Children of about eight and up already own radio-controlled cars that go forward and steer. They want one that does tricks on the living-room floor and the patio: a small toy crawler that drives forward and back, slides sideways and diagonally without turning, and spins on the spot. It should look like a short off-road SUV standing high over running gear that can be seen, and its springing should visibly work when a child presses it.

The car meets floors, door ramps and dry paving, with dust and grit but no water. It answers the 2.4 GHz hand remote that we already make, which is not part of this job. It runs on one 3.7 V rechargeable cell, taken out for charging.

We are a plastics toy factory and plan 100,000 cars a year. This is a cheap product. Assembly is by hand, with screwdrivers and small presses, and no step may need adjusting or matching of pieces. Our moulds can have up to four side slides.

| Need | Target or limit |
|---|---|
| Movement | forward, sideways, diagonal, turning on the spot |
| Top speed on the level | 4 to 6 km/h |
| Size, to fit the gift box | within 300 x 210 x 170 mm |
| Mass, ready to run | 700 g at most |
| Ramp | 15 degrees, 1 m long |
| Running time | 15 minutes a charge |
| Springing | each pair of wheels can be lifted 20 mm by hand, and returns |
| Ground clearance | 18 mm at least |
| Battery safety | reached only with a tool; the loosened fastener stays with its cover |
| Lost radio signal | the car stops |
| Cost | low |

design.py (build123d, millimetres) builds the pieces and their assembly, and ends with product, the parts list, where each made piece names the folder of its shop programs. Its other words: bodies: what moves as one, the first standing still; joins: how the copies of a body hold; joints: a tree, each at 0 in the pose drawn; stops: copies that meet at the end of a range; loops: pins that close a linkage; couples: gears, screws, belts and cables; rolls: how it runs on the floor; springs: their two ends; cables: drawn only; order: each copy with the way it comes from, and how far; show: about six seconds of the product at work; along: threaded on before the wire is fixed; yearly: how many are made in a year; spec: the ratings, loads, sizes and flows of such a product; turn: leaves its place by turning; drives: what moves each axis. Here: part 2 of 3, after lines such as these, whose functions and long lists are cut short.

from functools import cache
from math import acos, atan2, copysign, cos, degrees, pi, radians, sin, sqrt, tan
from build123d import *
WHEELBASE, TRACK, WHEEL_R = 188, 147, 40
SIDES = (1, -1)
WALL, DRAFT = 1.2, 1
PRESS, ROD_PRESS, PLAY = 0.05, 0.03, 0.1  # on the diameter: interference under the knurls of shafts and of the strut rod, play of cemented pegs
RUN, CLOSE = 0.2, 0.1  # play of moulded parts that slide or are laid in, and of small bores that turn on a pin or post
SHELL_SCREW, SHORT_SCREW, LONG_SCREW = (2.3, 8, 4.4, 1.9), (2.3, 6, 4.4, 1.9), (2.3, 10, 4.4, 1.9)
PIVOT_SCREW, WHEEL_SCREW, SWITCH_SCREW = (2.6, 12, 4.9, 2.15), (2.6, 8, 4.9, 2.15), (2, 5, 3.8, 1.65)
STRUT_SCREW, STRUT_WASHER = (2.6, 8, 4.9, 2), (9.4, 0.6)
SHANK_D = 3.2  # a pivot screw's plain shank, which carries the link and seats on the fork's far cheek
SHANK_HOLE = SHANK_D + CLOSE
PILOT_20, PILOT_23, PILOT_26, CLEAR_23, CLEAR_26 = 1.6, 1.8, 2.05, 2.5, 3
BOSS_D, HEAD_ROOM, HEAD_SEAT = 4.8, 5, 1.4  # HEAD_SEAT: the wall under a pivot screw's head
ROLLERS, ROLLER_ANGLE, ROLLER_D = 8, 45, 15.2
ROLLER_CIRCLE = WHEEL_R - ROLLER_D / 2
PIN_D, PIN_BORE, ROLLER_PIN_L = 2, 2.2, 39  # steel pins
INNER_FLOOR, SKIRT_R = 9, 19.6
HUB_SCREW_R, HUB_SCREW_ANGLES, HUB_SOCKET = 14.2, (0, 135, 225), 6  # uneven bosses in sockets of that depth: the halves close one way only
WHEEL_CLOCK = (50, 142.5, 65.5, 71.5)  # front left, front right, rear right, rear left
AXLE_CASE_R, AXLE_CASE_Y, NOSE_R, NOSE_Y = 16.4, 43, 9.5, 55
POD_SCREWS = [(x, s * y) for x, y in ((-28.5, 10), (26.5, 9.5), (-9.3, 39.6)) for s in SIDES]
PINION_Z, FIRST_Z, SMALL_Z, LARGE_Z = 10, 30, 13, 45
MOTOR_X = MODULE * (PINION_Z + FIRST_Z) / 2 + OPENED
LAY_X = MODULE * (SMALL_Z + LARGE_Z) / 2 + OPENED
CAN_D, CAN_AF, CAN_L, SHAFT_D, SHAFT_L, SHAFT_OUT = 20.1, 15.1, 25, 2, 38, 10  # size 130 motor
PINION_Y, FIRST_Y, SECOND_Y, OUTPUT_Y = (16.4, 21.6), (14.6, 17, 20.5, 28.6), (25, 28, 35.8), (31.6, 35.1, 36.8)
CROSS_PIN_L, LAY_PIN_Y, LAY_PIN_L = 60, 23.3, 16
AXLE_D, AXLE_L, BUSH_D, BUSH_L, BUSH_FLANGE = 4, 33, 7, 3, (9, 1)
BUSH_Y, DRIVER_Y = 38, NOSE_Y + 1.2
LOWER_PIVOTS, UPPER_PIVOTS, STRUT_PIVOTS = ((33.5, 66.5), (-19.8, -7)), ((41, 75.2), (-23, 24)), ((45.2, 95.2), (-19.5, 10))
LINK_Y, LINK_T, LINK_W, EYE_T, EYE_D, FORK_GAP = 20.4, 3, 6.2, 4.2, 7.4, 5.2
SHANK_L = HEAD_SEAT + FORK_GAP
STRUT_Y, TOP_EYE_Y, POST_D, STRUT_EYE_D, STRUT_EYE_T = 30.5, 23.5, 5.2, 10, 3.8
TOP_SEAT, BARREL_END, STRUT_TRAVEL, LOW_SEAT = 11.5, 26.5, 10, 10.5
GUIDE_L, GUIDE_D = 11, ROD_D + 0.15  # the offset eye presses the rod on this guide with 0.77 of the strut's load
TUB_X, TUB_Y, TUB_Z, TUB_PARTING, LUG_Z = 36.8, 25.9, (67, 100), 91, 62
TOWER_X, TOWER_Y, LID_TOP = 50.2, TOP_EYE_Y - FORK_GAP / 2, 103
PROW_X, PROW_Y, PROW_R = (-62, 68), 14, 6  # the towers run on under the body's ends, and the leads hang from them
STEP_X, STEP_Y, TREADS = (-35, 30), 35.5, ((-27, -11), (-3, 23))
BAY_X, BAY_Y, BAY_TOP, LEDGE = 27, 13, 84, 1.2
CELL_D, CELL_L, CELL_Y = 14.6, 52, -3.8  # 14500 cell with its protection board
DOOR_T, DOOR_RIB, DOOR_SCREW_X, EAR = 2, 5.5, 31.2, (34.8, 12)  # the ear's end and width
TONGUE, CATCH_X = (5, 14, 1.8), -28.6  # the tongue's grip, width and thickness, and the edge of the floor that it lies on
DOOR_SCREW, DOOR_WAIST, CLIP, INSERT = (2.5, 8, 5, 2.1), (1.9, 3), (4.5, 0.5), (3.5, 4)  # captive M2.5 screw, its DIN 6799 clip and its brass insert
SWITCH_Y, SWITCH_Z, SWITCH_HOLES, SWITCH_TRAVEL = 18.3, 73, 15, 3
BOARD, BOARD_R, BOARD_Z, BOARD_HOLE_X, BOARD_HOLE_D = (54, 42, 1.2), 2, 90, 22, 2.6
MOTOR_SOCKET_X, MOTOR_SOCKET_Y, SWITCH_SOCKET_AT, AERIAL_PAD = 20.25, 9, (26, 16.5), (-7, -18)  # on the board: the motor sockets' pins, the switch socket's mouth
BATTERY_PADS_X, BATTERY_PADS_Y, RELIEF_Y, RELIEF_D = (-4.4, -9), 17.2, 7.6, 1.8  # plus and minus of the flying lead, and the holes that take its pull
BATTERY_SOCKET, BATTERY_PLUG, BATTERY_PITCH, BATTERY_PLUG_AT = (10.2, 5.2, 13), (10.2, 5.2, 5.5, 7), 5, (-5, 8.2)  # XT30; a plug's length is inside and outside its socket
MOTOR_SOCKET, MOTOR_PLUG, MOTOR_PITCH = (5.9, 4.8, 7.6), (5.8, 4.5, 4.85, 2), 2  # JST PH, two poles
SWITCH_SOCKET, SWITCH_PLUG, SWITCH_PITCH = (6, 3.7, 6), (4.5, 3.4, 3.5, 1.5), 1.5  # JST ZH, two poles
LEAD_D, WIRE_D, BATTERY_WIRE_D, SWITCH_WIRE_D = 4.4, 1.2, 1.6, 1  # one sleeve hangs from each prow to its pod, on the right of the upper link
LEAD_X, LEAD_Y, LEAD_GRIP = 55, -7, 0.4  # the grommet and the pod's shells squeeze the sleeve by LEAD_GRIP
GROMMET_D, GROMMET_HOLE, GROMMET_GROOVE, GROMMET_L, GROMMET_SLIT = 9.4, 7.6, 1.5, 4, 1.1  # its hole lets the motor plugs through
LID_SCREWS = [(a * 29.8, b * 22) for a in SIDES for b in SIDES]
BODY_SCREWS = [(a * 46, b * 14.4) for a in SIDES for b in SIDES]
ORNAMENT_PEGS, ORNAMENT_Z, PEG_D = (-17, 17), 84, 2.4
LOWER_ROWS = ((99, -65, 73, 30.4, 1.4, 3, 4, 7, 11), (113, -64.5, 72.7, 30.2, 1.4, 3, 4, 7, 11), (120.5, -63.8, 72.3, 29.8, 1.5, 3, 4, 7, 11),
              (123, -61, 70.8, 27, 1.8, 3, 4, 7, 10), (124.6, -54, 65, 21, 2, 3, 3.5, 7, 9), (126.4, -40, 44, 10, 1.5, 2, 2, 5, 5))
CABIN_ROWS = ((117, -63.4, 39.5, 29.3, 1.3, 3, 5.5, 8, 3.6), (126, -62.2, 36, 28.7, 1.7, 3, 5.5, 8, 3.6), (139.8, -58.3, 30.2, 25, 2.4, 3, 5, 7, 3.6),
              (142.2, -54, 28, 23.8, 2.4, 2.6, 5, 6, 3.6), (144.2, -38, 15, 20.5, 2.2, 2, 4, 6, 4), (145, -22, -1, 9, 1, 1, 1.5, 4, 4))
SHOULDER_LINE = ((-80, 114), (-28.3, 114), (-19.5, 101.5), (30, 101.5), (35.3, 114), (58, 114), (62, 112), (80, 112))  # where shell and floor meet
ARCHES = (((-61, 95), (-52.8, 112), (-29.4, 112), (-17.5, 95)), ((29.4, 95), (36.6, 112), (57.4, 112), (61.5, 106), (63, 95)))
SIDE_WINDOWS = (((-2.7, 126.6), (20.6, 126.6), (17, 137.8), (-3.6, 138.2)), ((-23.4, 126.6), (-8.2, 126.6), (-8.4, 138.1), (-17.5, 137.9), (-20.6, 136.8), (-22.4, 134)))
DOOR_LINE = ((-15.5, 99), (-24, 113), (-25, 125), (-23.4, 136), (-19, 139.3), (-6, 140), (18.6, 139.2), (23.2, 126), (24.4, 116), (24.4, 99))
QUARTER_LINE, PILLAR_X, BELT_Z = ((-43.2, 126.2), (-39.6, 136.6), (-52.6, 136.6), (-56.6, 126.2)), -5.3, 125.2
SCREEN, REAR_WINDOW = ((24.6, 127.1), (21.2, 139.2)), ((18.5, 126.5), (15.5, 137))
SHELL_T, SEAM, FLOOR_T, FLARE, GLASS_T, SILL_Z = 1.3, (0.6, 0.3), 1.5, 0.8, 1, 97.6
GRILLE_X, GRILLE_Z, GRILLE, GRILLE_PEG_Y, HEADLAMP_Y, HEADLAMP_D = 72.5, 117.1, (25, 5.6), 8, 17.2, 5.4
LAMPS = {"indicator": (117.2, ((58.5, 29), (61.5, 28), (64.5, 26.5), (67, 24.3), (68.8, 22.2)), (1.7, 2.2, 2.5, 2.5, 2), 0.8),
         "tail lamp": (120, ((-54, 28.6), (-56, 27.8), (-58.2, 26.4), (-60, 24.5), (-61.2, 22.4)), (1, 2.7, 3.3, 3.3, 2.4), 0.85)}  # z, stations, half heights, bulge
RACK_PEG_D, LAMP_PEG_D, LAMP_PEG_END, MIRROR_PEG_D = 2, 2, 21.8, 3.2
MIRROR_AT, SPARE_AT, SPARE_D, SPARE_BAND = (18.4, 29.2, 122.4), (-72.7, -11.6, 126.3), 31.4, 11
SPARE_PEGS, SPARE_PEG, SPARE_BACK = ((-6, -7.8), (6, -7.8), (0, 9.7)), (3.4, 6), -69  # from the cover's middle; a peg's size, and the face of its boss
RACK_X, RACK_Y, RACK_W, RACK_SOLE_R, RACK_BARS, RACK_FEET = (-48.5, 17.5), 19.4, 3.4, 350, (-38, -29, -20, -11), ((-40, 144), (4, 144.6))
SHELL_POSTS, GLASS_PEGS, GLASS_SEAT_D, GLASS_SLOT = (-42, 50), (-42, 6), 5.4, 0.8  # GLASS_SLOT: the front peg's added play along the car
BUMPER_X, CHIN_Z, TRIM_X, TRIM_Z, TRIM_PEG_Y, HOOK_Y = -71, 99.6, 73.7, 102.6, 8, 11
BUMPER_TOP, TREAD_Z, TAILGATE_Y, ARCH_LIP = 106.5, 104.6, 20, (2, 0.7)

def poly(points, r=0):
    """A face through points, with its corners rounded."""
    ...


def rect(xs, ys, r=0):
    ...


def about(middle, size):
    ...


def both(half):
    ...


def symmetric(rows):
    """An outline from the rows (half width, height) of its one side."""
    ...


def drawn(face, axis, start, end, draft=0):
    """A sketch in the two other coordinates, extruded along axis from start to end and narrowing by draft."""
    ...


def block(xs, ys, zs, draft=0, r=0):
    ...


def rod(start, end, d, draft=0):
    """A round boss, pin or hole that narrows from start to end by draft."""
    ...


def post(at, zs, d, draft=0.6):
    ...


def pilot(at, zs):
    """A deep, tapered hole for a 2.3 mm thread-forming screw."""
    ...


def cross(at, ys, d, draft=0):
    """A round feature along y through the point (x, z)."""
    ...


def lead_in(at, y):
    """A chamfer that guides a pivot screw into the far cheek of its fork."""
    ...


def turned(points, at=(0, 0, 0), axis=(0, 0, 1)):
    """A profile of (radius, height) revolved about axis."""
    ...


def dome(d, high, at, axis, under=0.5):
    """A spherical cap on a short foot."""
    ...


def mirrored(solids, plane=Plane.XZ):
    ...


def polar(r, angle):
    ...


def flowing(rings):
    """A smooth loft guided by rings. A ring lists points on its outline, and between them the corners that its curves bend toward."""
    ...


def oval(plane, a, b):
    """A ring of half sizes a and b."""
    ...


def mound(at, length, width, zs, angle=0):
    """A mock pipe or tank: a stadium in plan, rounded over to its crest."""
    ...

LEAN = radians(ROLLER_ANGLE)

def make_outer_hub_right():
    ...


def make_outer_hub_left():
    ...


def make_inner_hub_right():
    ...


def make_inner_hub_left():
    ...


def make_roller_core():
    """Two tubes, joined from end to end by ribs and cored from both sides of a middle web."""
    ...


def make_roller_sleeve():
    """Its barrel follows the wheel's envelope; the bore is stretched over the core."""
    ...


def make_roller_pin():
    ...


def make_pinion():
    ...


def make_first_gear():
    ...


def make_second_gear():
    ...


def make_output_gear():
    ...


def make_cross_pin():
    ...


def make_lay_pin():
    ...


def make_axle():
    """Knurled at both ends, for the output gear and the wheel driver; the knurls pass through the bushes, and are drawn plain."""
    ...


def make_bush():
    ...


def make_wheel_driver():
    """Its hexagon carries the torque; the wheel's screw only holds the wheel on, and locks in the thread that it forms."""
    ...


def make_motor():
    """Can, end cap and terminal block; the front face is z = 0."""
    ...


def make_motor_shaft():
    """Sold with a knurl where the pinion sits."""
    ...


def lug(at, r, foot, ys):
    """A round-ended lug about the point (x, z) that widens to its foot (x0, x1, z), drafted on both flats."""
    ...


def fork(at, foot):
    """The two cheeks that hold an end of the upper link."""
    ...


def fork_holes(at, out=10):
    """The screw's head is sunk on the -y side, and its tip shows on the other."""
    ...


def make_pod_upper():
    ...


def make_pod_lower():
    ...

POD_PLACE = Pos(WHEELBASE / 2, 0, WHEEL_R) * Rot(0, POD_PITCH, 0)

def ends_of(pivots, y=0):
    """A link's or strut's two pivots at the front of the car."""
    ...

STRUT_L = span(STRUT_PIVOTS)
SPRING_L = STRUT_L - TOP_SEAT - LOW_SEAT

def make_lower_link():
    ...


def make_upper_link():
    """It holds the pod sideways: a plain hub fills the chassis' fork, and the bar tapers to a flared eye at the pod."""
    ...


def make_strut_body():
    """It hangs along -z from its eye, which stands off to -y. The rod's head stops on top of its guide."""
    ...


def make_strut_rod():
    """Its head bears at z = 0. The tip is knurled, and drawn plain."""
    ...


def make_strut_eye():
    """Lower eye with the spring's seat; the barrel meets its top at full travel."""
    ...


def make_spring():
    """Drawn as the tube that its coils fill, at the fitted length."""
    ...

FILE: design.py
def screw(size, washer=None, plain=None):
    """Pan head with a cross recess, bearing at z = 0. plain: diameter and length of a shank or waist without thread; such a screw has a blunt tip."""
    d, length, head, high = size
    tip = [(0.38 * d, -length), (d / 2, 0.15 * d - length)] if plain else [(0.1 * d, -length), (d / 2, 0.8 * d - length)]
    neck = [(d / 2, -plain[1]), (plain[0] / 2, -plain[1]), (plain[0] / 2, 0)] if plain else [(d / 2, 0)]
    rim = [(washer[0] / 2, 0), (washer[0] / 2, washer[1]), (head / 2, washer[1])] if washer else [(head / 2, 0)]
    with BuildPart() as part:
        add(turned([(0, -length), *tip, *neck, *rim, (head / 2, 0.58 * high), (0.45 * head, 0.82 * high), (0.33 * head, high), (0, high)]))
        slot = drawn(poly([(-0.3 * head, high), (0.3 * head, high), (0.1 * head, 0.35 * high), (-0.1 * head, 0.35 * high)]), "y", *both(0.06 * head))
        add([slot, slot.rotate(Axis.Z, 90)], mode=Mode.SUBTRACT)
    return part.part


# ---------------------------------------------------------------- chassis
def tub_plan(t=0):
    """The tub's outline with its two strut towers and their prows, at the parting."""
    x, y, tx, ty, py = TUB_X - t, TUB_Y - t, TOWER_X - t, TOWER_Y - t, PROW_Y - t
    end = lambda px: [(x, -y), (x, -ty), (tx, -ty), (tx, -py), (px, -py), (px, py), (tx, py), (tx, ty), (x, ty), (x, y)]
    face = poly([*end(PROW_X[1] - t), *[(-u, -v) for u, v in end(-PROW_X[0] - t)]])
    face = face.fillet_2d(0.9, [v for v in face.vertices() if abs(v.X) < TOWER_X + 1])
    return face.fillet_2d(PROW_R - t, [v for v in face.vertices() if abs(v.X) > TOWER_X + 5])


def fourfold(solids):
    return mirrored(mirrored(solids), Plane.YZ)


def twofold(solids):
    return [*solids, *[s.rotate(Axis.Z, 180) for s in solids]]


DOOR_TOP, TONGUE_Z = TUB_Z[0] + DOOR_T, TUB_Z[0] + WALL + PLAY
INSERT_Z = TUB_Z[0] + DOOR_WAIST[1] + PLAY


def catch_window():
    """The door's tongue passes under the bay's end wall, and lies on the tub's floor behind it."""
    ys, top = both(TONGUE[1] / 2 + 0.8), TONGUE_Z + TONGUE[2] + 0.4
    return [block((CATCH_X, 1 - BAY_X), ys, (TUB_Z[0] - 1, top), DRAFT)]


def make_chassis_tub():
    bottom, top = TUB_Z
    floor, lower, upper, strut = bottom + WALL, LOWER_PIVOTS[0], UPPER_PIVOTS[0], STRUT_PIVOTS[0]
    near, far, eye_out = LINK_Y - FORK_GAP / 2, LINK_Y + FORK_GAP / 2, TOP_EYE_Y + FORK_GAP / 2
    pocket_top, tower_floor, insert_top = lower[1] + 6, TUB_PARTING + WALL, bottom + DOOR_SCREW[1] + 0.8 + WALL
    with BuildPart() as room:
        add([drawn(tub_plan(WALL + 0.2), "z", top, tower_floor, 0.6), block(both(TUB_X - WALL - 0.3), both(TUB_Y - WALL - 0.3), (top, floor), 0.6, 0.9)])
        frame = block((CATCH_X - WALL, BAY_X + LEDGE + WALL), both(BAY_Y + LEDGE + WALL), (bottom, DOOR_TOP + WALL), DRAFT, 2) - block((-TUB_X, -BAY_X), both(TONGUE[1] / 2 + RUN), (bottom, BAY_TOP), -DRAFT)
        add([block(both(BAY_X + WALL), both(BAY_Y + WALL), (bottom, BAY_TOP + WALL), DRAFT, 2), frame, block((BAY_X, TUB_X), both(EAR[1] / 2 + RUN + WALL), (bottom, DOOR_TOP + WALL), DRAFT),
             *fourfold([block((lower[0] - 6.2, TUB_X + 1), (near - WALL, TUB_Y + 1), (bottom, pocket_top + WALL), DRAFT),
                        block(about(lower[0], 5.6), (near - 7.2, near), (bottom, lower[1] + 2.8), DRAFT),
                        block(about(strut[0], 5.4), (eye_out - 9.7, TOWER_Y), (TUB_PARTING, strut[1] + 2.7), DRAFT)])], mode=Mode.SUBTRACT)
        add([*[block(about(x, 4.6), sorted((y - copysign(2.3, y), y + copysign(5, y))), (top, pocket_top), -0.6, 2) for x, y in LID_SCREWS], *[post(at, (top, TUB_PARTING), HEAD_ROOM + 2.2, -1) for at in BODY_SCREWS],
             *[post((s * BOARD_HOLE_X, 0), (BOARD_Z, BAY_TOP), BOSS_D, -1) for s in SIDES], *[block(about(s * SWITCH_HOLES / 2, 4.2), (BAY_Y, SWITCH_Y + 2.1), (SWITCH_Z, bottom), -1, 1) for s in SIDES],
             *[block(about(s * 12, 1.2), both(BAY_Y - 1), (BOARD_Z, BAY_TOP), -1) for s in SIDES],
             post((DOOR_SCREW_X, 0), (insert_top, bottom), 2 * INSERT[0], -1), block((BAY_X, TUB_X), both(2.6), (insert_top, bottom), -1)], mode=Mode.SUBTRACT)
    with BuildPart() as step:
        add(drawn(poly([(STEP_X[0], TUB_Y - 1), (STEP_X[1], TUB_Y - 1), (STEP_X[1] - 4, STEP_Y), (STEP_X[0] + 7, STEP_Y)]), "z", TUB_PARTING, TUB_PARTING + 2, 8))
        fillet([e for e in step.edges() if e.center().Y > STEP_Y - 1 and abs(e.center().Z - TUB_PARTING - 1) < 0.1], 5)
        for xs in TREADS:
            add(block(xs, (STEP_Y - 5.6, STEP_Y - 0.7), (TUB_PARTING + 2, TUB_PARTING + 2.6), 10, 1))
            add([block((xs[0] + 0.8, xs[1] - 0.8), about(STEP_Y - y, 0.9), (TUB_PARTING + 2.6, TUB_PARTING + 3), 15) for y in (1.7, 3.15, 4.6)])
    with BuildPart() as tub:
        add([drawn(tub_plan(), "z", TUB_PARTING, top, 0.6), block(both(TUB_X), both(TUB_Y), (TUB_PARTING, bottom), 0.6, 0.9)])
        add(mirrored([step.part]))
        add(fourfold([block((26, TUB_X - 0.3), (near - 2, TUB_Y - 0.3), (bottom, LUG_Z), 0.6, 0.9), lug(lower, 2.7, (*about(lower[0], 5.5), floor), (near - 7.2, near)),
                      cross(strut, (TOWER_Y - 1, eye_out), POST_D)]))
        add(twofold(fork(upper, (TUB_X - 1, upper[0] + 4.4, TUB_PARTING))))
        add(room.part, mode=Mode.SUBTRACT)
        add(fourfold([block((lower[0] - 4.8, TUB_X + 1), (near, far), (pocket_top, LUG_Z - 1), -0.5), cross(lower, (LINK_Y, near - 6), PILOT_26), cross(lower, (LINK_Y, TUB_Y), SHANK_HOLE), lead_in(lower, near),
                      cross(lower, (far + HEAD_SEAT, TUB_Y), HEAD_ROOM + 0.3), cross(strut, (eye_out, eye_out - 8.6), PILOT_26)]), mode=Mode.SUBTRACT)
        add([*twofold(fork_holes(upper)), *[post((s * LEAD_X, LEAD_Y), (TUB_PARTING, tower_floor), GROMMET_HOLE, 0) for s in SIDES]], mode=Mode.SUBTRACT)
        add([*[post(at, (top, top - 7), PILOT_23, 0) for at in LID_SCREWS], *[post(at, (top - WALL, TUB_PARTING), HEAD_ROOM - 0.2, -1) for at in BODY_SCREWS],
             *[post(at, (top, top - WALL), CLEAR_23, 0) for at in BODY_SCREWS], *[cross((x, ORNAMENT_Z), (s * (TUB_Y - 2.5), s * TUB_Y), PEG_D) for x in ORNAMENT_PEGS for s in SIDES]], mode=Mode.SUBTRACT)
        # battery bay with the door's sunk seat, catch and insert; a window for the flying lead and its socket; seats for switch and board
        add(block(both(BAY_X), both(BAY_Y), (bottom, BAY_TOP), DRAFT, 1), mode=Mode.SUBTRACT)
        add([drawn(door_plan(RUN), "z", bottom, DOOR_TOP, DRAFT), *catch_window(),
             post((DOOR_SCREW_X, 0), (bottom, INSERT_Z), CLIP[0] + 0.7, 0), post((DOOR_SCREW_X, 0), (INSERT_Z, insert_top - WALL), INSERT[0], 0)], mode=Mode.SUBTRACT)
        (plug_x, plug_y), cell_side = BATTERY_PLUG_AT, CELL_Y + CELL_D / 2 + PLAY
        add(block((plug_x - BATTERY_PLUG[3] - 1, plug_x + BATTERY_SOCKET[2] + 0.5), (cell_side, cell_side + 1.4), (BAY_TOP, DOOR_TOP + 2), 0.5, 0.5))  # it keeps the plug off the cell
        add([block((-BATTERY_SOCKET[0] - 0.8, 0), about(plug_y, BATTERY_SOCKET[1] + 0.6), (BAY_TOP - 1, BOARD_Z - 1)), block(both(1.7 + SWITCH_TRAVEL / 2), about(SWITCH_Y, 3.6), (bottom, floor)),
             *[post((s * BOARD_HOLE_X, 0), (BOARD_Z, BAY_TOP + 0.6), PILOT_23, 0) for s in SIDES], *[post((s * SWITCH_HOLES / 2, SWITCH_Y), (SWITCH_Z, bottom + 0.9), PILOT_20, 0) for s in SIDES]], mode=Mode.SUBTRACT)
    return tub.part


def make_chassis_lid():
    top, under = TUB_Z[1], LID_TOP - WALL
    with BuildPart() as lid:
        add(drawn(tub_plan(0.1), "z", top, LID_TOP, 8))
        add(drawn(tub_plan(WALL + 0.1), "z", top, under, 8), mode=Mode.SUBTRACT)
        add([post(at, (under, top), HEAD_ROOM + 2) for at in BODY_SCREWS] + [post(at, (under, top), HEAD_ROOM + 1.6) for at in LID_SCREWS])
        add([block(both(20), about(s * (TUB_Y - WALL - 1.1), 1.2), (under, top - 1.5), 2) for s in SIDES])  # lips that locate it
        add([post(at, (top, LID_TOP), CLEAR_23, 0) for at in BODY_SCREWS + LID_SCREWS] + [post(at, (LID_TOP, top + 1), HEAD_ROOM - 0.2, 0) for at in LID_SCREWS], mode=Mode.SUBTRACT)
    return lid.part


def door_plan(play=0):
    """The door's outline with its ear; with play, that of its seat."""
    x, y, end, ear = BAY_X + LEDGE - RUN + play, BAY_Y + LEDGE - RUN + play, EAR[0] + play, EAR[1] / 2 + play
    side = [(-x, y), (x, y), (x, ear), (end, ear)]
    return poly([*side, *[(u, -v) for u, v in side[::-1]]], 0.8)


def make_battery_door():
    """It lies flush in its seat, stiffened by two ribs. Its tongue is hooked in first; undone, the captive screw lifts its ear out."""
    (grip, wide, thick), end, top = TONGUE, BAY_X - 1, DOOR_TOP + DOOR_RIB
    with BuildPart() as door:
        add(drawn(door_plan(), "z", DOOR_TOP, TUB_Z[0], 2))
        add(block((CATCH_X - grip, 2.5 - BAY_X), both(wide / 2), (TONGUE_Z, TONGUE_Z + thick), 8, 1))
        rib = drawn(poly(symmetric([(end, DOOR_TOP), (end - 2, top)])), "y", 0, BAY_Y) & block(both(BAY_X), (BAY_Y - 1.55, BAY_Y - 0.25), (DOOR_TOP, top), DRAFT)
        add(mirrored(rib.solids()))
        add([block(about(x, 1.2), (0.8 - BAY_Y, CELL_Y + CELL_D / 2 + 0.4), (DOOR_TOP, top - 1.5), DRAFT) for x in (-16, 10)])  # the cell's cradles
        add([rod((-CELL_L / 2 - RUN, CELL_Y, CELL_Z), (CELL_L / 2, CELL_Y, CELL_Z), CELL_D + RUN), post((DOOR_SCREW_X, 0), (TUB_Z[0], DOOR_TOP), DOOR_SCREW[0] + RUN, 0)], mode=Mode.SUBTRACT)
    return door.part


def make_door_clip():
    with BuildPart() as clip:
        with BuildSketch():
            Circle(CLIP[0] / 2)
            Circle(DOOR_WAIST[0] / 2, mode=Mode.SUBTRACT)
            Rectangle(CLIP[0], 0.85 * DOOR_WAIST[0], align=(Align.MIN, Align.CENTER), mode=Mode.SUBTRACT)
        extrude(amount=CLIP[1])
    return clip.part


def make_door_insert():
    with BuildPart() as insert:
        Cylinder(INSERT[0] / 2, INSERT[1], align=(Align.CENTER, Align.CENTER, Align.MAX))
        Hole(DOOR_SCREW[0] / 2)
    return insert.part


CELL_Z = BAY_TOP - CELL_D / 2 - RUN


def make_cell():
    with BuildPart() as cell:
        Cylinder(CELL_D / 2, CELL_L)
        fillet(cell.edges().filter_by(GeomType.CIRCLE), 1)
    return cell.part


def socket(size, plug_size):
    """A keyed two-pole socket, its mouth at z = 0."""
    (wide, thick, deep), inside = size, plug_size[2]
    with BuildPart() as shroud:
        add(block(both(wide / 2), both(thick / 2), (0, deep)))
        add([block(both(plug_size[0] / 2 - 0.5), both(thick / 2 - 0.7), (0, inside)), block(both(0.6), (0, thick / 2), (0, inside))], mode=Mode.SUBTRACT)
    return shroud.part


def plug(size, socket_size):
    wide, thick, inside, outside = size
    with BuildPart() as housing:
        add([block(both(wide / 2 - 0.48), both(socket_size[1] / 2 - 0.68), (0, inside)), block(both(0.5), (0, thick / 2 - 0.1), (0, inside - 0.5))])
        add(block(both(wide / 2), both(thick / 2), (-outside, 0)))
    return housing.part


def make_battery_socket():
    return socket(BATTERY_SOCKET, BATTERY_PLUG)


def make_battery_plug():
    return plug(BATTERY_PLUG, BATTERY_SOCKET)


def make_motor_socket():
    return socket(MOTOR_SOCKET, MOTOR_PLUG)


def make_motor_plug():
    return plug(MOTOR_PLUG, MOTOR_SOCKET)


def make_switch_socket():
    return socket(SWITCH_SOCKET, SWITCH_PLUG)


def make_switch_plug():
    return plug(SWITCH_PLUG, SWITCH_SOCKET)


def make_grommet():
    """It is slit, and clips over the finished lead. Its hole squeezes its waist, so that its bore grips the sleeve."""
    waist, r, end = (GROMMET_HOLE + LEAD_GRIP) / 2, GROMMET_D / 2, GROMMET_L / 2
    half = [(waist, GROMMET_GROOVE / 2), (r, GROMMET_GROOVE / 2 + 0.05), (r, end - 0.8), (r - 0.9, end), (LEAD_D / 2 + 0.4, end), (LEAD_D / 2, end - 0.4)]
    with BuildPart() as grommet:
        add(turned([*half, *[(x, -z) for x, z in half[::-1]]]))
        add(drawn(rect(both(GROMMET_SLIT / 2), both(GROMMET_L)), "y", 0, r + 1, -DRAFT), mode=Mode.SUBTRACT)
    return grommet.part


def make_switch():
    """Slide switch on a two-hole plate whose underside is z = 0; its slider points down."""
    with BuildPart() as switch:
        add([block(both(9.8), both(2.9), (0, 0.5)), block(both(5.4), both(2.9), (0.5, 5.5))])
        add([block(about(x, 1.6), both(0.25), (5.5, 8.5)) for x in (-3, 0, 3)])
        add([post((s * SWITCH_HOLES / 2, 0), (0, 0.5), 2.2, 0) for s in SIDES], mode=Mode.SUBTRACT)
        add([block(both(1.5 + SWITCH_TRAVEL / 2), both(1.55), (0, 0.5)), block(both(3.2 + SWITCH_TRAVEL / 2), both(2.3), (0.5, 3.1))], mode=Mode.SUBTRACT)
    return switch.part


def make_switch_slider():
    with BuildPart() as slider:
        add([block(both(1.5), both(1.5), (-8, 0.55)), block(both(3), both(2.25), (0.55, 3.05))])
    return slider.part


def make_board():
    with BuildPart() as board:
        with BuildSketch():
            RectangleRounded(*BOARD[:2], BOARD_R)
            with GridLocations(2 * BOARD_HOLE_X, 1, 2, 1):
                Circle(BOARD_HOLE_D / 2, mode=Mode.SUBTRACT)
            with Locations(*[(x, RELIEF_Y) for x in BATTERY_PADS_X]):
                Circle(RELIEF_D / 2, mode=Mode.SUBTRACT)
        extrude(amount=BOARD[2])
    return board.part


def make_ornament():
    """Mock ladder frame with two coil dampers and notched wheels; its back is z = 0, its y is the car's height."""
    bar, wheel, wheel_d, slope = ORNAMENT_Z, (20.6, 74.5), 12.6, 153
    pair = lambda *solids: mirrored(solids, Plane.YZ)
    on_damper = lambda k: tuple(a + b for a, b in zip(wheel, polar(k, slope)))
    with BuildPart() as ornament:
        add([block(both(29.4), about(bar, 4.4), (0, 2.2), 5), block(both(7.6), (77, bar + 2.1), (0, 2.8), 5), block(both(11.4), (73.6, 78), (0, 2.6), 5)])
        add([drawn(poly(symmetric([(6, 71.2), (7.8, 74)])), "z", 0, 2.2, 5), *pair(post(wheel, (0, 2.2), wheel_d, 5))])
        add(pair(mound(on_damper(9.5), 12, 2.6, (0, 2), slope), *[mound(on_damper(k), 5.4, 1.6, (0, 2.9), slope + 80) for k in (6.6, 9, 11.3)]))
        add(pair(block((9, 28), about(bar, 1.4), (2.2, 1.1), 3, 0.5), block((4, 6), (79, 84.4), (2.8, 1.1), 3, 0.6), block((4.4, 10), about(75.8, 1.5), (2.6, 1.1), 3, 0.6), post(wheel, (2.2, 1.1), 5.6, 5),
                 *[post((wheel[0] + dx, wheel[1] + dy), (2.2, 1.1), 2.6, 5) for dx, dy in [polar(5.6, a) for a in (90, 30, -30, -90, -150)]]), mode=Mode.SUBTRACT)
        add([block(both(2.6), (79, 84.2), (2.8, 1.2), 10), block(both(2), about(75.8, 1.5), (2.6, 1.1), 3, 0.6), block(both(4.8), about(72.7, 1), (2.2, 1.1), 3, 0.4)], mode=Mode.SUBTRACT)
        add(pair(mound(wheel, 6.6, 2.4, (0.7, 2.7), slope), post((ORNAMENT_PEGS[1], bar), (0, -2.6), PEG_D - PLAY, 0)))
    return ornament.part


# ---------------------------------------------------------------- body
def panels(start, guide, end, count):
    """One curve of a ring as count shorter ones."""
    point = lambda u, v: start * ((1 - u) * (1 - v)) + guide * (u + v - 2 * u * v) + end * (u * v)
    return [point(k / count, (k + j) / count) for k in range(count) for j in (0, 1)]


def plan(row, t=0, z=0):
    """The ring of the body's outline at one height: four bowed sides and four round corners, t inside the skin."""
    _, rear, front, half, bow, rear_bow, front_bow, rear_r, front_r = row
    rear, front, half = rear + t, front - t, half - t
    a, b, y = rear + rear_bow, front - front_bow, half - bow
    rear_r, front_r = max(rear_r - 0.8 * t, 1), max(front_r - 0.8 * t, 1)
    guide = lambda crown, corner, f: Vector(corner) + (Vector(crown) - Vector(corner)) * 2 / (1 + f)
    nose, tail = guide((front, 0, z), (b, 0, z), front_r / y), guide((rear, 0, z), (a, 0, z), rear_r / y)
    flank = guide(((a + b) / 2, half, z), ((a + b) / 2, y, z), (rear_r + front_r) / (b - a))
    left = []
    for corner, r, before, after in ((Vector(b, y, z), front_r, nose, flank), (Vector(a, y, z), rear_r, flank, tail)):
        left += [corner + (before - corner).normalized() * r, corner, corner + (after - corner).normalized() * r, after]
    ring = [*left, *[Vector(p.X, -p.Y, z) for p in left[-2::-1]], nose, left[0]]
    return [p for k, count in enumerate((1, 6, 1, 3, 1, 6, 1, 3)) for p in panels(*ring[2 * k:2 * k + 3], count)]


@cache
def skin(rows, t=0):
    """The solid through plan rows, or with a wall t the room in it, which runs out below."""
    rings = []
    for k, row in enumerate(rows):
        a, b = rows[max(k - 1, 0)], rows[min(k + 1, len(rows) - 1)]
        flat = sin(atan2(a[3] - b[3], b[0] - a[0])) if k else 1
        rings.append(plan(row, t, row[0] - t * flat))
    return flowing(rings)


def under_shoulder(t=0):
    outline = poly([(-80, 80), *SHOULDER_LINE, (80, 80)])
    return drawn(Face(outline.outer_wire().offset_2d(-t, Kind.INTERSECTION)) if t else outline, "y", -40, 40)


def seam(points, r):
    """A panel's outline as a band."""
    panel = poly(points, r)
    return Face(panel.outer_wire().offset_2d(SEAM[0]), [panel.outer_wire()])


@cache
def lamp_stations(name):
    """Points just under the skin at the body's corner that a lamp follows, each with the way along it."""
    z, stations = LAMPS[name][:2]
    ring = plan(LOWER_ROWS[2], 0.4, z)
    line = Wire([Edge.make_bezier(*[*ring, ring[0]][k:k + 3]) for k in range(0, len(ring), 2)])
    points = [line.closest_points(Vector(x, y, z))[0] for x, y in stations]
    return [(p, line.tangent_at(line.param_at_point(p))) for p in points]


def lamp_peg(name):
    at = lamp_stations(name)[2][0]
    return (at.X, at.Z), at.Y

@cache
def body_shell_parts():
    """The shell's outside with its seams, windows and seats, and the room in it."""
    wide, deep = SEAM
    (mx, my, mz), roof = MIRROR_AT, CABIN_ROWS[-1][0]
    spare_seats = [(SPARE_AT[1] + y, SPARE_AT[2] + z) for y, z in SPARE_PEGS]
    side_seams = [seam(DOOR_LINE, 3), seam(QUARTER_LINE, 1), rect(about(PILLAR_X, wide), (99, 140.2)), rect((-25.2, 23.4), about(BELT_Z, wide))]
    seams = mirrored([drawn(face, "y", 21.2, 32) for face in side_seams]) + [drawn(seam([(-52, 115.5), (-45.5, 115.5), (-45.5, 121), (-52, 121)], 1.5), "y", 25, 32)]
    seams += [drawn(seam([(42.6, 0), (41.6, 14), (38, 25.4), (56, 23.8), (66, 19), (68.2, 10), (68.2, -10), (66, -19), (56, -23.8), (38, -25.4), (41.6, -14)], 1.2), "z", 121, 127.2)]
    seams += mirrored([drawn(poly([(38, 25.1), (38, 25.1 + wide), (33.6, 25.5 + wide), (33.6, 25.5)]), "z", 121, 124)])  # from the bonnet to the screen's pillars
    seams += [drawn(seam([(-53.4, 17.4), (-38, 20), (-10, 21), (21, 20), (24.4, 9), (24.4, -9), (21, -20), (-10, -21), (-38, -20), (-53.4, -17.4)], 2.5), "z", 140.6, roof + 1)]
    seams += [drawn(seam(symmetric([(20, 110), (20, 126), (16.8, 138.2)]), 2), "x", -70, -54)]
    seams += [block((-8, 17), about(y, 1.2), (142, roof + 1)) for y in (-9, 0, 9)] + [block((61.5, 66), both(15), (121, 127), 0, 1.5)]
    with BuildPart() as grooves:
        add(seams)
        add([skin(LOWER_ROWS, deep), skin(CABIN_ROWS, deep)], mode=Mode.SUBTRACT)
    with BuildPart() as surround:
        add(drawn(rect(both(21), about(GRILLE_Z, 8.6), 4), "x", 67, 75, 3))
        add(post((GRILLE_X - 118.6, 0), (110, 125), 240, 0), mode=Mode.INTERSECT)
    with BuildPart() as outer:
        add([skin(LOWER_ROWS), skin(CABIN_ROWS)])
        add(grooves.part, mode=Mode.SUBTRACT)
        add([surround.part, *mirrored([cross((mx, mz), (26.5, my), MIRROR_PEG_D + 2, 3), dome(3.4, 0.8, (33.6, 30, 117.1), (0, 1, 0), 1), drawn(rect((-0.8, 5.6), about(121.1, 2.2), 0.8), "y", 27.8, 30, 8)])])
        add([post((x, s * (RACK_Y - RACK_W / 2)), (141, z), 4.4, 5) for x, z in RACK_FEET for s in SIDES])
        add([rod((-57, *at), (SPARE_BACK, *at), SPARE_PEG[0] + 2.8, 1.5) for at in spare_seats] + [block((-57.4, -55), both(4.4), (139.6, 141.7), 8, 1)])
        add([mound((x, y), 9, 1.2, (124, z), angle) for x, y, z, angle in ((37.3, 0, 127.3, 80), (35.8, 14, 126.6, 98), (35.8, -14, 126.6, 62))])  # wipers
        add(under_shoulder(), mode=Mode.SUBTRACT)
        add(window_cuts(), mode=Mode.SUBTRACT)
        holes = [rod((GRILLE_X, y, GRILLE_Z), (66, y, GRILLE_Z), PEG_D) for y in (GRILLE_PEG_Y, HEADLAMP_Y)] + [rod((GRILLE_X - 1, HEADLAMP_Y, GRILLE_Z), (76, HEADLAMP_Y, GRILLE_Z), HEADLAMP_D + 0.8, -5)]
        holes += [cross((mx, mz), (my, 25), MIRROR_PEG_D), *[cross(lamp_peg(name)[0], (33, LAMP_PEG_END - 0.3), LAMP_PEG_D) for name in LAMPS], *[post((x, RACK_Y - RACK_W / 2), (z, 139), RACK_PEG_D, 0) for x, z in RACK_FEET]]
        add([*mirrored(holes), drawn(rect(both(GRILLE[0] / 2 + 0.1), about(GRILLE_Z, GRILLE[1] + 0.2), 1), "x", GRILLE_X, 76), *[rod((SPARE_BACK, *at), (-56, *at), SPARE_PEG[0] + PLAY, 0.5) for at in spare_seats]], mode=Mode.SUBTRACT)
    deck = SHOULDER_LINE[0][1]
    with BuildPart() as room:
        add([skin(LOWER_ROWS, SHELL_T), skin(CABIN_ROWS, SHELL_T)])
        add([post((x, 0), (deck, roof), BOSS_D - 0.2, -0.5) for x in SHELL_POSTS] + [post((x, 0), (140.2, roof), GLASS_SEAT_D, 0) for x in GLASS_PEGS], mode=Mode.SUBTRACT)
        add([pilot((x, 0), (deck - 1, deck + 7.6)) for x in SHELL_POSTS])
    return outer.part, room.part


def window_cuts():
    # the rear window ends behind the spare cover, where the shell carries the cover's top peg
    rear = [*REAR_WINDOW, *[(SPARE_AT[1] + 5, z) for _, z in REAR_WINDOW[::-1]]]
    return [*mirrored([drawn(poly(points, 1), "y", 19, 33, -1) for points in SIDE_WINDOWS]), drawn(poly(symmetric(SCREEN), 1.5), "x", 21, 40, -1), drawn(poly(rear, 2), "x", -52, -66, -1)]


def make_body_shell():
    outer, room = body_shell_parts()
    with BuildPart() as shell:
        add(outer)
        add(room, mode=Mode.SUBTRACT)
    return shell.part


@cache
def window_insert_parts():
    with BuildPart() as outer:
        add(skin(CABIN_ROWS, SHELL_T + 0.1))
        split(bisect_by=Plane.XY.offset(BELT_Z - 0.4))
        # a hole locates it on the rear peg, and a slot takes the front one
        with BuildSketch(Plane.XY.offset(135)):
            with Locations((GLASS_PEGS[0], 0)):
                Circle((GLASS_SEAT_D + PLAY) / 2)
            with Locations((GLASS_PEGS[1], 0)):
                SlotOverall(GLASS_SEAT_D + PLAY + GLASS_SLOT, GLASS_SEAT_D + PLAY)
        extrude(amount=11, mode=Mode.SUBTRACT)
    return outer.part, skin(CABIN_ROWS, SHELL_T + 0.1 + GLASS_T)


def make_window_insert():
    outer, room = window_insert_parts()
    with BuildPart() as glass:
        add(outer)
        add(room, mode=Mode.SUBTRACT)
    return glass.part


def band(row, zs, t, draft=DRAFT):
    """An upright wall on a plan row."""
    shrink = abs(zs[1] - zs[0]) * tan(radians(draft))
    return flowing([plan(row, t + k * shrink, z) for k, z in enumerate(zs)])


def lid_opening():
    return block((-27, 35), both(TUB_Y + 0.3), (90, LID_TOP))


def make_body_floor():
    """Bumpers, sills and wheel arches in one moulding, open from below."""
    deck, row = SHOULDER_LINE[0][1], LOWER_ROWS[0]
    bumper = (0, BUMPER_X, -40, 32, 0.3, 5, 0.5, 11, 2)
    tread = lambda t: block((-80, -60), both(TAILGATE_Y + t), (TREAD_Z - t, deck), -3)  # the step in the rear bumper
    wall = lambda t: band(row, (SILL_Z, deck), t - FLARE, 0.6)
    with BuildPart() as lips:  # round the wheel arches
        add(mirrored([drawn(Face(poly(arch).outer_wire().offset_2d(ARCH_LIP[0] - 0.1)), "y", 24, 40) for arch in ARCHES]))
        add(wall(-ARCH_LIP[1]), mode=Mode.INTERSECT)
    with BuildPart() as grooves:  # the seams of doors and tailgate run on, and a pocket lies beside each fog lamp
        add(mirrored([block(about(x, SEAM[0]), (29, 33), (SILL_Z + 1, deck), -DRAFT) for x in (DOOR_LINE[0][0], PILLAR_X, DOOR_LINE[-1][0] + SEAM[0] / 2)]))
        add(mirrored([block((-68, -60), about(TAILGATE_Y + SEAM[0] / 2, SEAM[0]), (BUMPER_TOP + 0.3, deck), -0.5), drawn(rect((23.2, 26.6), about(104.8, 3.6), 0.5), "x", 62, 76)]))
        add(wall(SEAM[1]), mode=Mode.SUBTRACT)
    with BuildPart() as room:
        add([band(row, (SILL_Z - 1, deck), WALL - FLARE, 0.6), band(bumper, (SILL_Z - 1, BUMPER_TOP - WALL), WALL) - tread(WALL)])
        add(under_shoulder(FLOOR_T), mode=Mode.INTERSECT)
        add([*mirrored([block(xs, about(18.4, 1.2), (LID_TOP, deck), -0.6) for xs in ((-64, -20), (30, 72))]), *[post(at, (LID_TOP, deck), BOSS_D, -DRAFT) for at in BODY_SCREWS],
             *[block(about(x, 3.6), sorted((y, copysign(18.4, y))), (LID_TOP, deck), -0.6) for x, y in BODY_SCREWS], block((71.3, 75), both(13.4), (106.8, deck), -DRAFT)], mode=Mode.SUBTRACT)
    with BuildPart() as floor:
        add(wall(0))
        add(grooves.part, mode=Mode.SUBTRACT)
        add([lips.part, band(bumper, (SILL_Z + 0.8, BUMPER_TOP), 0, 2) - tread(0)])
        add(under_shoulder(), mode=Mode.INTERSECT)
        bracket = poly([(-80, SILL_Z), (-60, SILL_Z), (-60, 109.8), (-66.6, 109.8), (-80, 100)])  # it slopes up to the spare wheel
        add([block((BUMPER_X - 0.9, -63), both(2.8), (SILL_Z + 0.8, 110), 3, 1) & drawn(bracket, "y", -5, 5), block((66, TRIM_X + 0.2), both(17), (SILL_Z, 107), 1.2, 1)])
        add(mirrored([Solid.make_loft([rect((-0.9, 1.5), about(102.2, 1.7), 0.7).outer_wire().moved(Pos(x, y, 0) * Plane.XZ.location) for x, y in ((-70.8, 5), (-70, 13), (-68.4, 21))])]))  # reflectors
        add(mirrored([dome(4.4, 0.9, (71.3, 20.4, 104.8), (1, 0, 0), 1.6)]))  # fog lamps
        add(room.part, mode=Mode.SUBTRACT)
        add(mirrored([drawn(poly(arch), "y", 19.6, 40) for arch in ARCHES]), mode=Mode.SUBTRACT)
        add([lid_opening(), block((58, 80), both(40), (90, CHIN_Z)), drawn(rect(both(13.4), (CHIN_Z - 1, TRIM_Z + 2.6)), "x", TRIM_X, 80)], mode=Mode.SUBTRACT)
        add([pilot(at, (LID_TOP, deck - FLOOR_T)) for at in BODY_SCREWS] + [post((x, 0), (deck - 3, deck), CLEAR_23, 0) for x in SHELL_POSTS], mode=Mode.SUBTRACT)
        add([rod((TRIM_X, y, TRIM_Z), (69, y, TRIM_Z), PEG_D) for y in both(TRIM_PEG_Y)] + [drawn(rect(both(12), about(109.2, 2.4), 1), "x", 76, 72.4, 3)], mode=Mode.SUBTRACT)
    return floor.part


def rack_sole():
    """The arc of the roof, on which the rack lies."""
    return cross((-15, 145.2 - RACK_SOLE_R), both(60), 2 * RACK_SOLE_R)


def make_roof_rack():
    (rear, front), y = RACK_X, RACK_Y
    crest = Edge.make_three_point_arc((rear - 1, 146.8), (-15, 148.6), (9, 147.6))
    nose = Edge.make_three_point_arc((9, 147.6), (15, 145.7), (front + 1, 142.8))
    side = Face(Wire([crest, nose, *Wire.make_polygon([(front + 1, 142.8), (front + 1, 142), (rear - 1, 142), (rear - 1, 146.8)], close=False).edges()]))
    with BuildPart() as rack:
        add(block((rear, front + 12), both(y), (142.6, 149), 6, 7))
        add(block((rear + RACK_W + 0.4, front + 20), both(y - RACK_W - 0.4), (142.6, 149), -4, 3.5), mode=Mode.SUBTRACT)
        add(drawn(side, "y", -25, 25), mode=Mode.INTERSECT)
        fillet([e for e in rack.edges() if e.center().Z > 146.4 or e.center().X > 10 and e.center().Z > 145.2], 0.9)
        # the bars reach down to the parting
        for x in RACK_BARS:
            top = 148.2 - ((x + 13) / 27) ** 2
            bar = poly([(x - 1.3, 143), (x + 1.3, 143), (x + 1.15, top), (x - 1.15, top)])
            add(drawn(bar.fillet_2d(1.05, bar.vertices().group_by(Axis.Y)[-1]), "y", *both(y - 2)))
        add(rack_sole(), mode=Mode.SUBTRACT)
        for x, z in RACK_FEET:
            add(mirrored([post((x, y - RACK_W / 2), (z + 1.5, z), 2.8, 0), post((x, y - RACK_W / 2), (z, z - 1.7), RACK_PEG_D - PLAY, 0)]))
    return rack.part


def make_spare_cover():
    """Its face is z = 0 and its axis points into the car; y is the car's height."""
    r, depth, seat, (peg_d, peg_l) = SPARE_D / 2, 13, SPARE_BACK - SPARE_AT[0], SPARE_PEG
    with BuildPart() as cover:
        add(turned([(0, 0.4), (r - 3, 0.4), (r - 2.6, 0), (r - 1.4, 0.3), (r - 0.4, 1.4), (r, depth), (r - 1.2, depth), (r - 1.6, 2.2), (r - 2.4, 1.7), (0, 1.7)]))
        # a raised band runs down each flank, and the face's rim opens toward it
        add(turned([(r - 2, 0.4), (r - 0.3, 0.4), (r + 0.3, 1), (r + 0.6, depth), (r - 0.8, depth), (r - 1.2, 2)]) & block(both(r + 2), both(SPARE_BAND / 2 + 0.3), (depth, 0), 1.5))
        add(block(both(r + 2), both(SPARE_BAND / 2 - 1.7), (0.4, -1), -10), mode=Mode.SUBTRACT)
        add(drawn(poly([(-r - 1, 6.2), (r + 1, 12.4), (r + 1, 14), (-r - 1, 14)]), "x", -r - 2, r + 2), mode=Mode.SUBTRACT)
        # three pegs stand far apart on ribs that run out to the rim and bear on the shell's bosses
        add([block((0, r - 1), both(0.55), (1.5, seat), DRAFT).rotate(Axis.Z, degrees(atan2(y, x))) for x, y in SPARE_PEGS])
        add([post(at, (1.5, seat + peg_l), peg_d + 0.04, 0.5) for at in SPARE_PEGS])
        add([post(at, (seat + peg_l, 1.7), peg_d - 2, 0.5) for at in SPARE_PEGS], mode=Mode.SUBTRACT)
    return cover.part


def make_mirror():
    """Head and stalk, the same for both sides; its peg points to -y."""
    rows = ((-2.6, 0.8, 0.7, 1), (-2.2, 0.9, 1.8, 2), (2.2, 1.1, 1.8, 2), (2.6, 2, 2, 2.9), (5, 2, 2.1, 3), (10.6, 1.6, 2.1, 3.2), (10.8, 1.4, 1, 2))  # z, middle y, half thickness, half width
    with BuildPart() as part:
        add(flowing([oval(Plane((0, y, z)), a, b) for z, y, a, b in rows]))
        add([block(both(3), (-2, 0), (-3, 2.7)), block(both(3), (-2, 0.5), (-3, -1.75))], mode=Mode.SUBTRACT)  # seat on the boss, relief over the door
        add(cross((0, 0), (0.8, -2.6), MIRROR_PEG_D - PLAY))
    return part.part


def make_headlamp():
    with BuildPart() as lamp:
        add([dome(HEADLAMP_D, 1.2, (0, 0, 0.9), (0, 0, 1), 0.9), post((0, 0), (0, -2.6), PEG_D - PLAY, 0)])
    return lamp.part


@cache
def lens(name):
    """A lamp's bulge round the left corner of the body."""
    z, _, heights, bulge = LAMPS[name]
    return flowing([oval(Plane(at, x_dir=(0, 0, 1), z_dir=way), h, h * bulge) for (at, way), h in zip(lamp_stations(name), heights)])


def corner_lamp(name, side):
    at, y = lamp_peg(name)
    with BuildPart() as lamp:
        add([lens(name), cross(at, (y - 0.4, LAMP_PEG_END), LAMP_PEG_D - PLAY - 0.01)])
        add([skin(rows) - cross(at, (y + 5, LAMP_PEG_END - 1), LAMP_PEG_D - PLAY) for rows in (LOWER_ROWS, CABIN_ROWS)], mode=Mode.SUBTRACT)
    return lamp.part if side > 0 else lamp.part.mirror(Plane.XZ)


def make_indicator_left():
    return corner_lamp("indicator", 1)


def make_indicator_right():
    return corner_lamp("indicator", -1)


def make_tail_lamp_left():
    return corner_lamp("tail lamp", 1)


def make_tail_lamp_right():
    return corner_lamp("tail lamp", -1)


def make_grille():
    wide, high = GRILLE
    with BuildPart() as grille:
        add(block(both(wide / 2), both(high / 2), (0, 1), 2, 1))
        add([block(both(wide / 2 - 1), about(y, 0.9), (1, 1.3), 15) for y in (-1.6, 0, 1.6)])
        add([post((x, 0), (0, -2.6), PEG_D - PLAY, 0) for x in both(GRILLE_PEG_Y)])
    return grille.part


def make_front_trim():
    """Skid plate with two towing eyes; its back is z = 0, its y is the car's height."""
    drop = CHIN_Z - TRIM_Z - 0.1
    with BuildPart() as trim:
        add(block(both(13.2), (drop - 1, 2.4), (0, 1.4), 2))
        for s in SIDES:
            ring = turned([(2.6, -1.6), (2.7, -3.4), (4.2, -3.4), (4.3, -1.6), (4, -1.2), (2.9, -1.2)], (s * HOOK_Y, drop - 3.2, 0))
            add([*(ring & block(both(20), (-15, drop - 0.6), (-4, 0))).solids(), block(about(s * HOOK_Y, 8.2), (drop - 1.2, drop), (0.6, -3.2), 1)])
        add([block(about(x, 3), (drop + 0.2, -0.6), (1.4, 1), 10) for x in (-7.5, 0, 7.5)], mode=Mode.SUBTRACT)
        add([post((x, 0), (0, -2.6), PEG_D - PLAY, 0) for x in both(TRIM_PEG_Y)])
    return trim.part


# ---------------------------------------------------------------- where the copies sit
ENDS = {"front": Location(), "rear": Rot(0, 0, 180)}
CORNERS = {"front left": ("front", 1), "front right": ("front", -1), "rear right": ("rear", 1), "rear left": ("rear", -1)}  # end, and side of its pod
FLIP = Rot(180, 0, 0)


def facing(at, way, x=None):
    return Plane(at, x_dir=x, z_dir=way).location


def in_pod(corner, x, y, turn=0):
    """A place on the seam of a corner's pod, z pointing to its wheel."""
    end, s = CORNERS[corner]
    return ENDS[end] * POD_PLACE * facing((x, s * y, 0), (0, s, 0), (1, 0, 0)) * Rot(0, 0, turn)


def motor_place(corner, y=CAN_L / 2, turn=0):
    s = CORNERS[corner][1]
    return in_pod(corner, -s * MOTOR_X, y, 90 + 90 * s + turn)


def wheel_place(corner):
    end, s = CORNERS[corner]
    return ENDS[end] * facing((WHEELBASE / 2, s * TRACK / 2, WHEEL_R), (0, s, 0), (1, 0, 0)) * Rot(0, 0, WHEEL_CLOCK[list(CORNERS).index(corner)])


def roller_place(corner, k):
    return wheel_place(corner) * Rot(0, 0, k * 360 / ROLLERS) * facing((ROLLER_CIRCLE, 0, 0), (0, CORNERS[corner][1] * sin(LEAN), cos(LEAN)), (1, 0, 0))


def link_place(end, pivots, y):
    upper, lower = ends_of(pivots, y)
    return ENDS[end] * facing(upper, (0, 1, 0), lower - upper)


def strut_place(corner, down=0):
    end, s = CORNERS[corner]
    upper, lower = ends_of(STRUT_PIVOTS, s * STRUT_Y)
    return ENDS[end] * facing(upper, upper - lower, Vector(0, s, 0).cross(upper - lower)) * Pos(0, 0, -down)


def pivot_place(end, s, pivots, which, y):
    """At the chassis' (0) or the pod's (1) pivot, z pointing to side s."""
    return ENDS[end] * facing(ends_of(pivots, s * y)[which], (0, s, 0), (1, 0, 0))


def upright(x, y, z, way):
    """A place on an upright face: y is the car's height and z points along way."""
    return facing((x, y, z), way, Vector(0, 0, 1).cross(Vector(way)))


def socket_place(corner):
    """A motor's socket lies on the side of its terminals, which is the far side from its wheel."""
    end, s = CORNERS[corner]
    return ENDS[end] * upright(MOTOR_SOCKET_X + 6.25, -s * MOTOR_SOCKET_Y, BOARD_Z + BOARD[2] + MOTOR_SOCKET[1] / 2, (-1, 0, 0))


def grommet_place(end):
    return Pos(LEAD_X if end == "front" else -LEAD_X, LEAD_Y, TUB_PARTING + WALL / 2)


BATTERY_PLACE = facing((*BATTERY_PLUG_AT, DOOR_TOP + BATTERY_SOCKET[0] / 2), (1, 0, 0), (0, 0, 1))  # the mated pair lies on the door, beside the cell
SWITCH_PLACE = upright(*SWITCH_SOCKET_AT, BOARD_Z + BOARD[2] + SWITCH_SOCKET[1] / 2, (-1, 0, 0))


if __name__ == "__main__":
    hubs = {(1, "outer"): make_outer_hub_right(), (1, "inner"): make_inner_hub_right(), (-1, "outer"): make_outer_hub_left(), (-1, "inner"): make_inner_hub_left()}
    core, sleeve, roller_pin = make_roller_core(), make_roller_sleeve(), make_roller_pin()
    pod_upper, pod_lower, motor, motor_shaft = make_pod_upper(), make_pod_lower(), make_motor(), make_motor_shaft()
    pinion, first_gear, second_gear, output_gear = make_pinion(), make_first_gear(), make_second_gear(), make_output_gear()
    cross_pin, lay_pin, axle, bush, driver = make_cross_pin(), make_lay_pin(), make_axle(), make_bush(), make_wheel_driver()
    lower_link, upper_link, strut_body, strut_rod, strut_eye, spring = make_lower_link(), make_upper_link(), make_strut_body(), make_strut_rod(), make_strut_eye(), make_spring()
    ornament, door_mirror, headlamp, motor_socket, motor_plug = make_ornament(), make_mirror(), make_headlamp(), make_motor_socket(), make_motor_plug()
    grommet = make_grommet()
    shell_screw, short_screw, long_screw, pivot_screw = screw(SHELL_SCREW), screw(SHORT_SCREW), screw(LONG_SCREW), screw(PIVOT_SCREW, plain=(SHANK_D, SHANK_L))
    wheel_screw, switch_screw, strut_screw = screw(WHEEL_SCREW), screw(SWITCH_SCREW), screw(STRUT_SCREW, STRUT_WASHER)
    rollers = [roller_place(c, k) for c in CORNERS for k in range(ROLLERS)]
    handed = {hand: [wheel_place(c) for c, (_, s) in CORNERS.items() if s == hand] for hand in SIDES}
    gap, deck = FORK_GAP / 2, SHOULDER_LINE[0][1]
    assembly = Compound(children=[
        Location() * make_chassis_tub(),  # Chassis tub-1
        Location() * make_chassis_lid(),  # Chassis lid-1
        *[Pos(*at, TUB_Z[1] + 1) * short_screw for at in LID_SCREWS],  # Lid screw
        *[upright(0, s * TUB_Y, 0, (0, s, 0)) * ornament for s in SIDES],  # Ornament
        Location() * make_battery_door(),  # Battery door-1
        Pos(DOOR_SCREW_X, 0, TUB_Z[0]) * FLIP * screw(DOOR_SCREW, plain=DOOR_WAIST),  # Door screw-1
        Pos(DOOR_SCREW_X, 0, DOOR_TOP) * make_door_clip(),  # Door clip-1
        Pos(DOOR_SCREW_X, 0, INSERT_Z) * FLIP * make_door_insert(),  # Door insert-1
        Pos(0, CELL_Y, CELL_Z) * Rot(0, 90, 0) * make_cell(),  # Cell-1
        BATTERY_PLACE * make_battery_socket(),  # Battery socket-1
        BATTERY_PLACE * make_battery_plug(),  # Battery plug-1
        *[socket_place(c) * motor_socket for c in CORNERS],  # Motor socket
        *[socket_place(c) * motor_plug for c in CORNERS],  # Motor plug
        SWITCH_PLACE * make_switch_socket(),  # Switch socket-1
        SWITCH_PLACE * make_switch_plug(),  # Switch plug-1
        *[grommet_place(end) * grommet for end in ENDS],  # Grommet
        Pos(0, SWITCH_Y, SWITCH_Z) * make_switch(),  # Switch-1
        Pos(SWITCH_TRAVEL / 2, SWITCH_Y, SWITCH_Z) * make_switch_slider(),  # Switch slider-1
        *[Pos(s * SWITCH_HOLES / 2, SWITCH_Y, SWITCH_Z + 0.5) * switch_screw for s in SIDES],  # Switch screw
        Pos(0, 0, BOARD_Z) * make_board(),  # Board-1
        *[Pos(s * BOARD_HOLE_X, 0, BOARD_Z + BOARD[2]) * short_screw for s in SIDES],  # Board screw
        Location() * make_body_shell(),  # Body shell-1
        Location() * make_body_floor(),  # Body floor-1
        Location() * make_window_insert(),  # Window insert-1
        Location() * make_roof_rack(),  # Roof rack-1
        upright(*SPARE_AT, (1, 0, 0)) * make_spare_cover(),  # Spare cover-1
        *[end * Pos(s * MIRROR_AT[0], *MIRROR_AT[1:]) * door_mirror for end, s in zip(ENDS.values(), SIDES)],  # Mirror
        *[upright(GRILLE_X - 1, s * HEADLAMP_Y, GRILLE_Z, (1, 0, 0)) * headlamp for s in SIDES],  # Headlamp
        Location() * make_indicator_left(),  # Indicator left-1
        Location() * make_indicator_right(),  # Indicator right-1
        Location() * make_tail_lamp_left(),  # Tail lamp left-1
        Location() * make_tail_lamp_right(),  # Tail lamp right-1
        upright(GRILLE_X, 0, GRILLE_Z, (1, 0, 0)) * make_grille(),  # Grille-1
        upright(TRIM_X, 0, TRIM_Z, (1, 0, 0)) * make_front_trim(),  # Front trim-1
        *[Pos(x, 0, deck - FLOOR_T) * FLIP * shell_screw for x in SHELL_POSTS],  # Floor screw
        *[Pos(*at, TUB_Z[1] - WALL) * FLIP * long_screw for at in BODY_SCREWS],  # Body screw
        *[end * POD_PLACE * pod_upper for end in ENDS.values()],  # Pod upper
        *[end * POD_PLACE * pod_lower for end in ENDS.values()],  # Pod lower
        *[end * POD_PLACE * Pos(*at, -1.6) * FLIP * shell_screw for end in ENDS.values() for at in POD_SCREWS],  # Pod screw
        *[motor_place(c) * motor for c in CORNERS],  # Motor
        *[motor_place(c) * motor_shaft for c in CORNERS],  # Motor shaft
        *[motor_place(c, PINION_Y[0], 180 / PINION_Z) * pinion for c in CORNERS],  # Pinion
        *[in_pod(c, 0, FIRST_Y[0]) * first_gear for c in CORNERS],  # First gear
        *[in_pod(c, LAY_X, SECOND_Y[0]) * second_gear for c in CORNERS],  # Second gear
        *[in_pod(c, 0, OUTPUT_Y[0]) * output_gear for c in CORNERS],  # Output gear
        *[in_pod(c, 0, -CROSS_PIN_L / 2) * cross_pin for c in list(CORNERS)[::2]],  # Cross pin
        *[in_pod(c, LAY_X, LAY_PIN_Y) * lay_pin for c in CORNERS],  # Lay pin
        *[in_pod(c, 0, OUTPUT_Y[0]) * axle for c in CORNERS],  # Axle
        *[place * bush for c in CORNERS for place in (in_pod(c, 0, BUSH_Y - BUSH_FLANGE[1]), in_pod(c, 0, NOSE_Y + BUSH_FLANGE[1]) * FLIP)],  # Bush
        *[wheel_place(c) * Pos(0, 0, DRIVER_Y - TRACK / 2) * driver for c in CORNERS],  # Wheel driver
        *[link_place(end, LOWER_PIVOTS, s * LINK_Y) * lower_link for end, s in CORNERS.values()],  # Lower link
        *[link_place(end, UPPER_PIVOTS, 0) * upper_link for end in ENDS],  # Upper link
        *[pivot_place(end, s, LOWER_PIVOTS, k, LINK_Y + gap + HEAD_SEAT) * pivot_screw for end, s in CORNERS.values() for k in (0, 1)],  # Lower link screw
        *[pivot_place(end, -1, UPPER_PIVOTS, k, gap + HEAD_SEAT) * pivot_screw for end in ENDS for k in (0, 1)],  # Upper link screw
        *[strut_place(c) * strut_body for c in CORNERS],  # Strut body
        *[strut_place(c, BARREL_END - GUIDE_L) * strut_rod for c in CORNERS],  # Strut rod
        *[strut_place(c, STRUT_L) * strut_eye for c in CORNERS],  # Strut eye
        *[strut_place(c, TOP_SEAT + SPRING_L) * spring for c in CORNERS],  # Spring
        *[pivot_place(end, s, STRUT_PIVOTS, k, y + gap) * strut_screw for end, s in CORNERS.values() for k, y in enumerate((TOP_EYE_Y, STRUT_Y))],  # Strut screw
        *[place * hubs[1, "outer"] for place in handed[1]],  # Outer hub right
        *[place * hubs[-1, "outer"] for place in handed[-1]],  # Outer hub left
        *[place * FLIP * hubs[1, "inner"] for place in handed[1]],  # Inner hub right
        *[place * FLIP * hubs[-1, "inner"] for place in handed[-1]],  # Inner hub left
        *[wheel_place(c) * Pos(*polar(HUB_SCREW_R, a), -INNER_FLOOR) * FLIP * shell_screw for c in CORNERS for a in HUB_SCREW_ANGLES],  # Hub screw
        *[wheel_place(c) * Pos(0, 0, WALL) * wheel_screw for c in CORNERS],  # Wheel screw
        *[place * core for place in rollers],  # Roller core
        *[place * sleeve for place in rollers],  # Roller sleeve
        *[place * Pos(0, 0, -ROLLER_PIN_L / 2) * roller_pin for place in rollers],  # Roller pin
    ])


# ---------------------------------------------------------------- the product
def copies(piece, group=0, count=1):
    """The names of the count copies of a piece that make up one group."""
    return [f"{piece}-{group * count + k + 1}" for k in range(count)]


def point(place, *at):
    return [round(v, 4) for v in (place * Pos(*at)).position]


def way(place, *along):
    return [round(b - a, 5) for a, b in zip(place.position, (place * Pos(*(along or (0, 0, 1)))).position)]


def put(names, source, travel, **more):
    return {"put": [names] if isinstance(names, str) else names, "from": source, "travel": travel, **more}


def made(name, material, finish, **more):
    return {name: {"folder": name.lower().replace(" ", "_"), "material": material, "finish": finish, **more}}


def tapping(size, *names, finish="nickel"):
    return {name: {"bought": f"TAPPING {size[0]}x{size[1]}", "finish": finish} for name in names}


def special(bought, size, pitch, plain, grams, *names):
    """A screw from a maker's catalogue, whose thread begins under a plain length."""
    thread = {"male": True, "d": size[0], "pitch": pitch, "from": [0, 0, -plain], "to": [0, 0, -size[1]]}
    return {name: {"bought": bought, "finish": "nickel", "material": "steel", "grams": grams, "threads": [thread]} for name in names}


UP, DOWN, LEFT, RIGHT, AHEAD, BEHIND = [0, 0, 1], [0, 0, -1], [0, 1, 0], [0, -1, 0], [1, 0, 0], [-1, 0, 0]
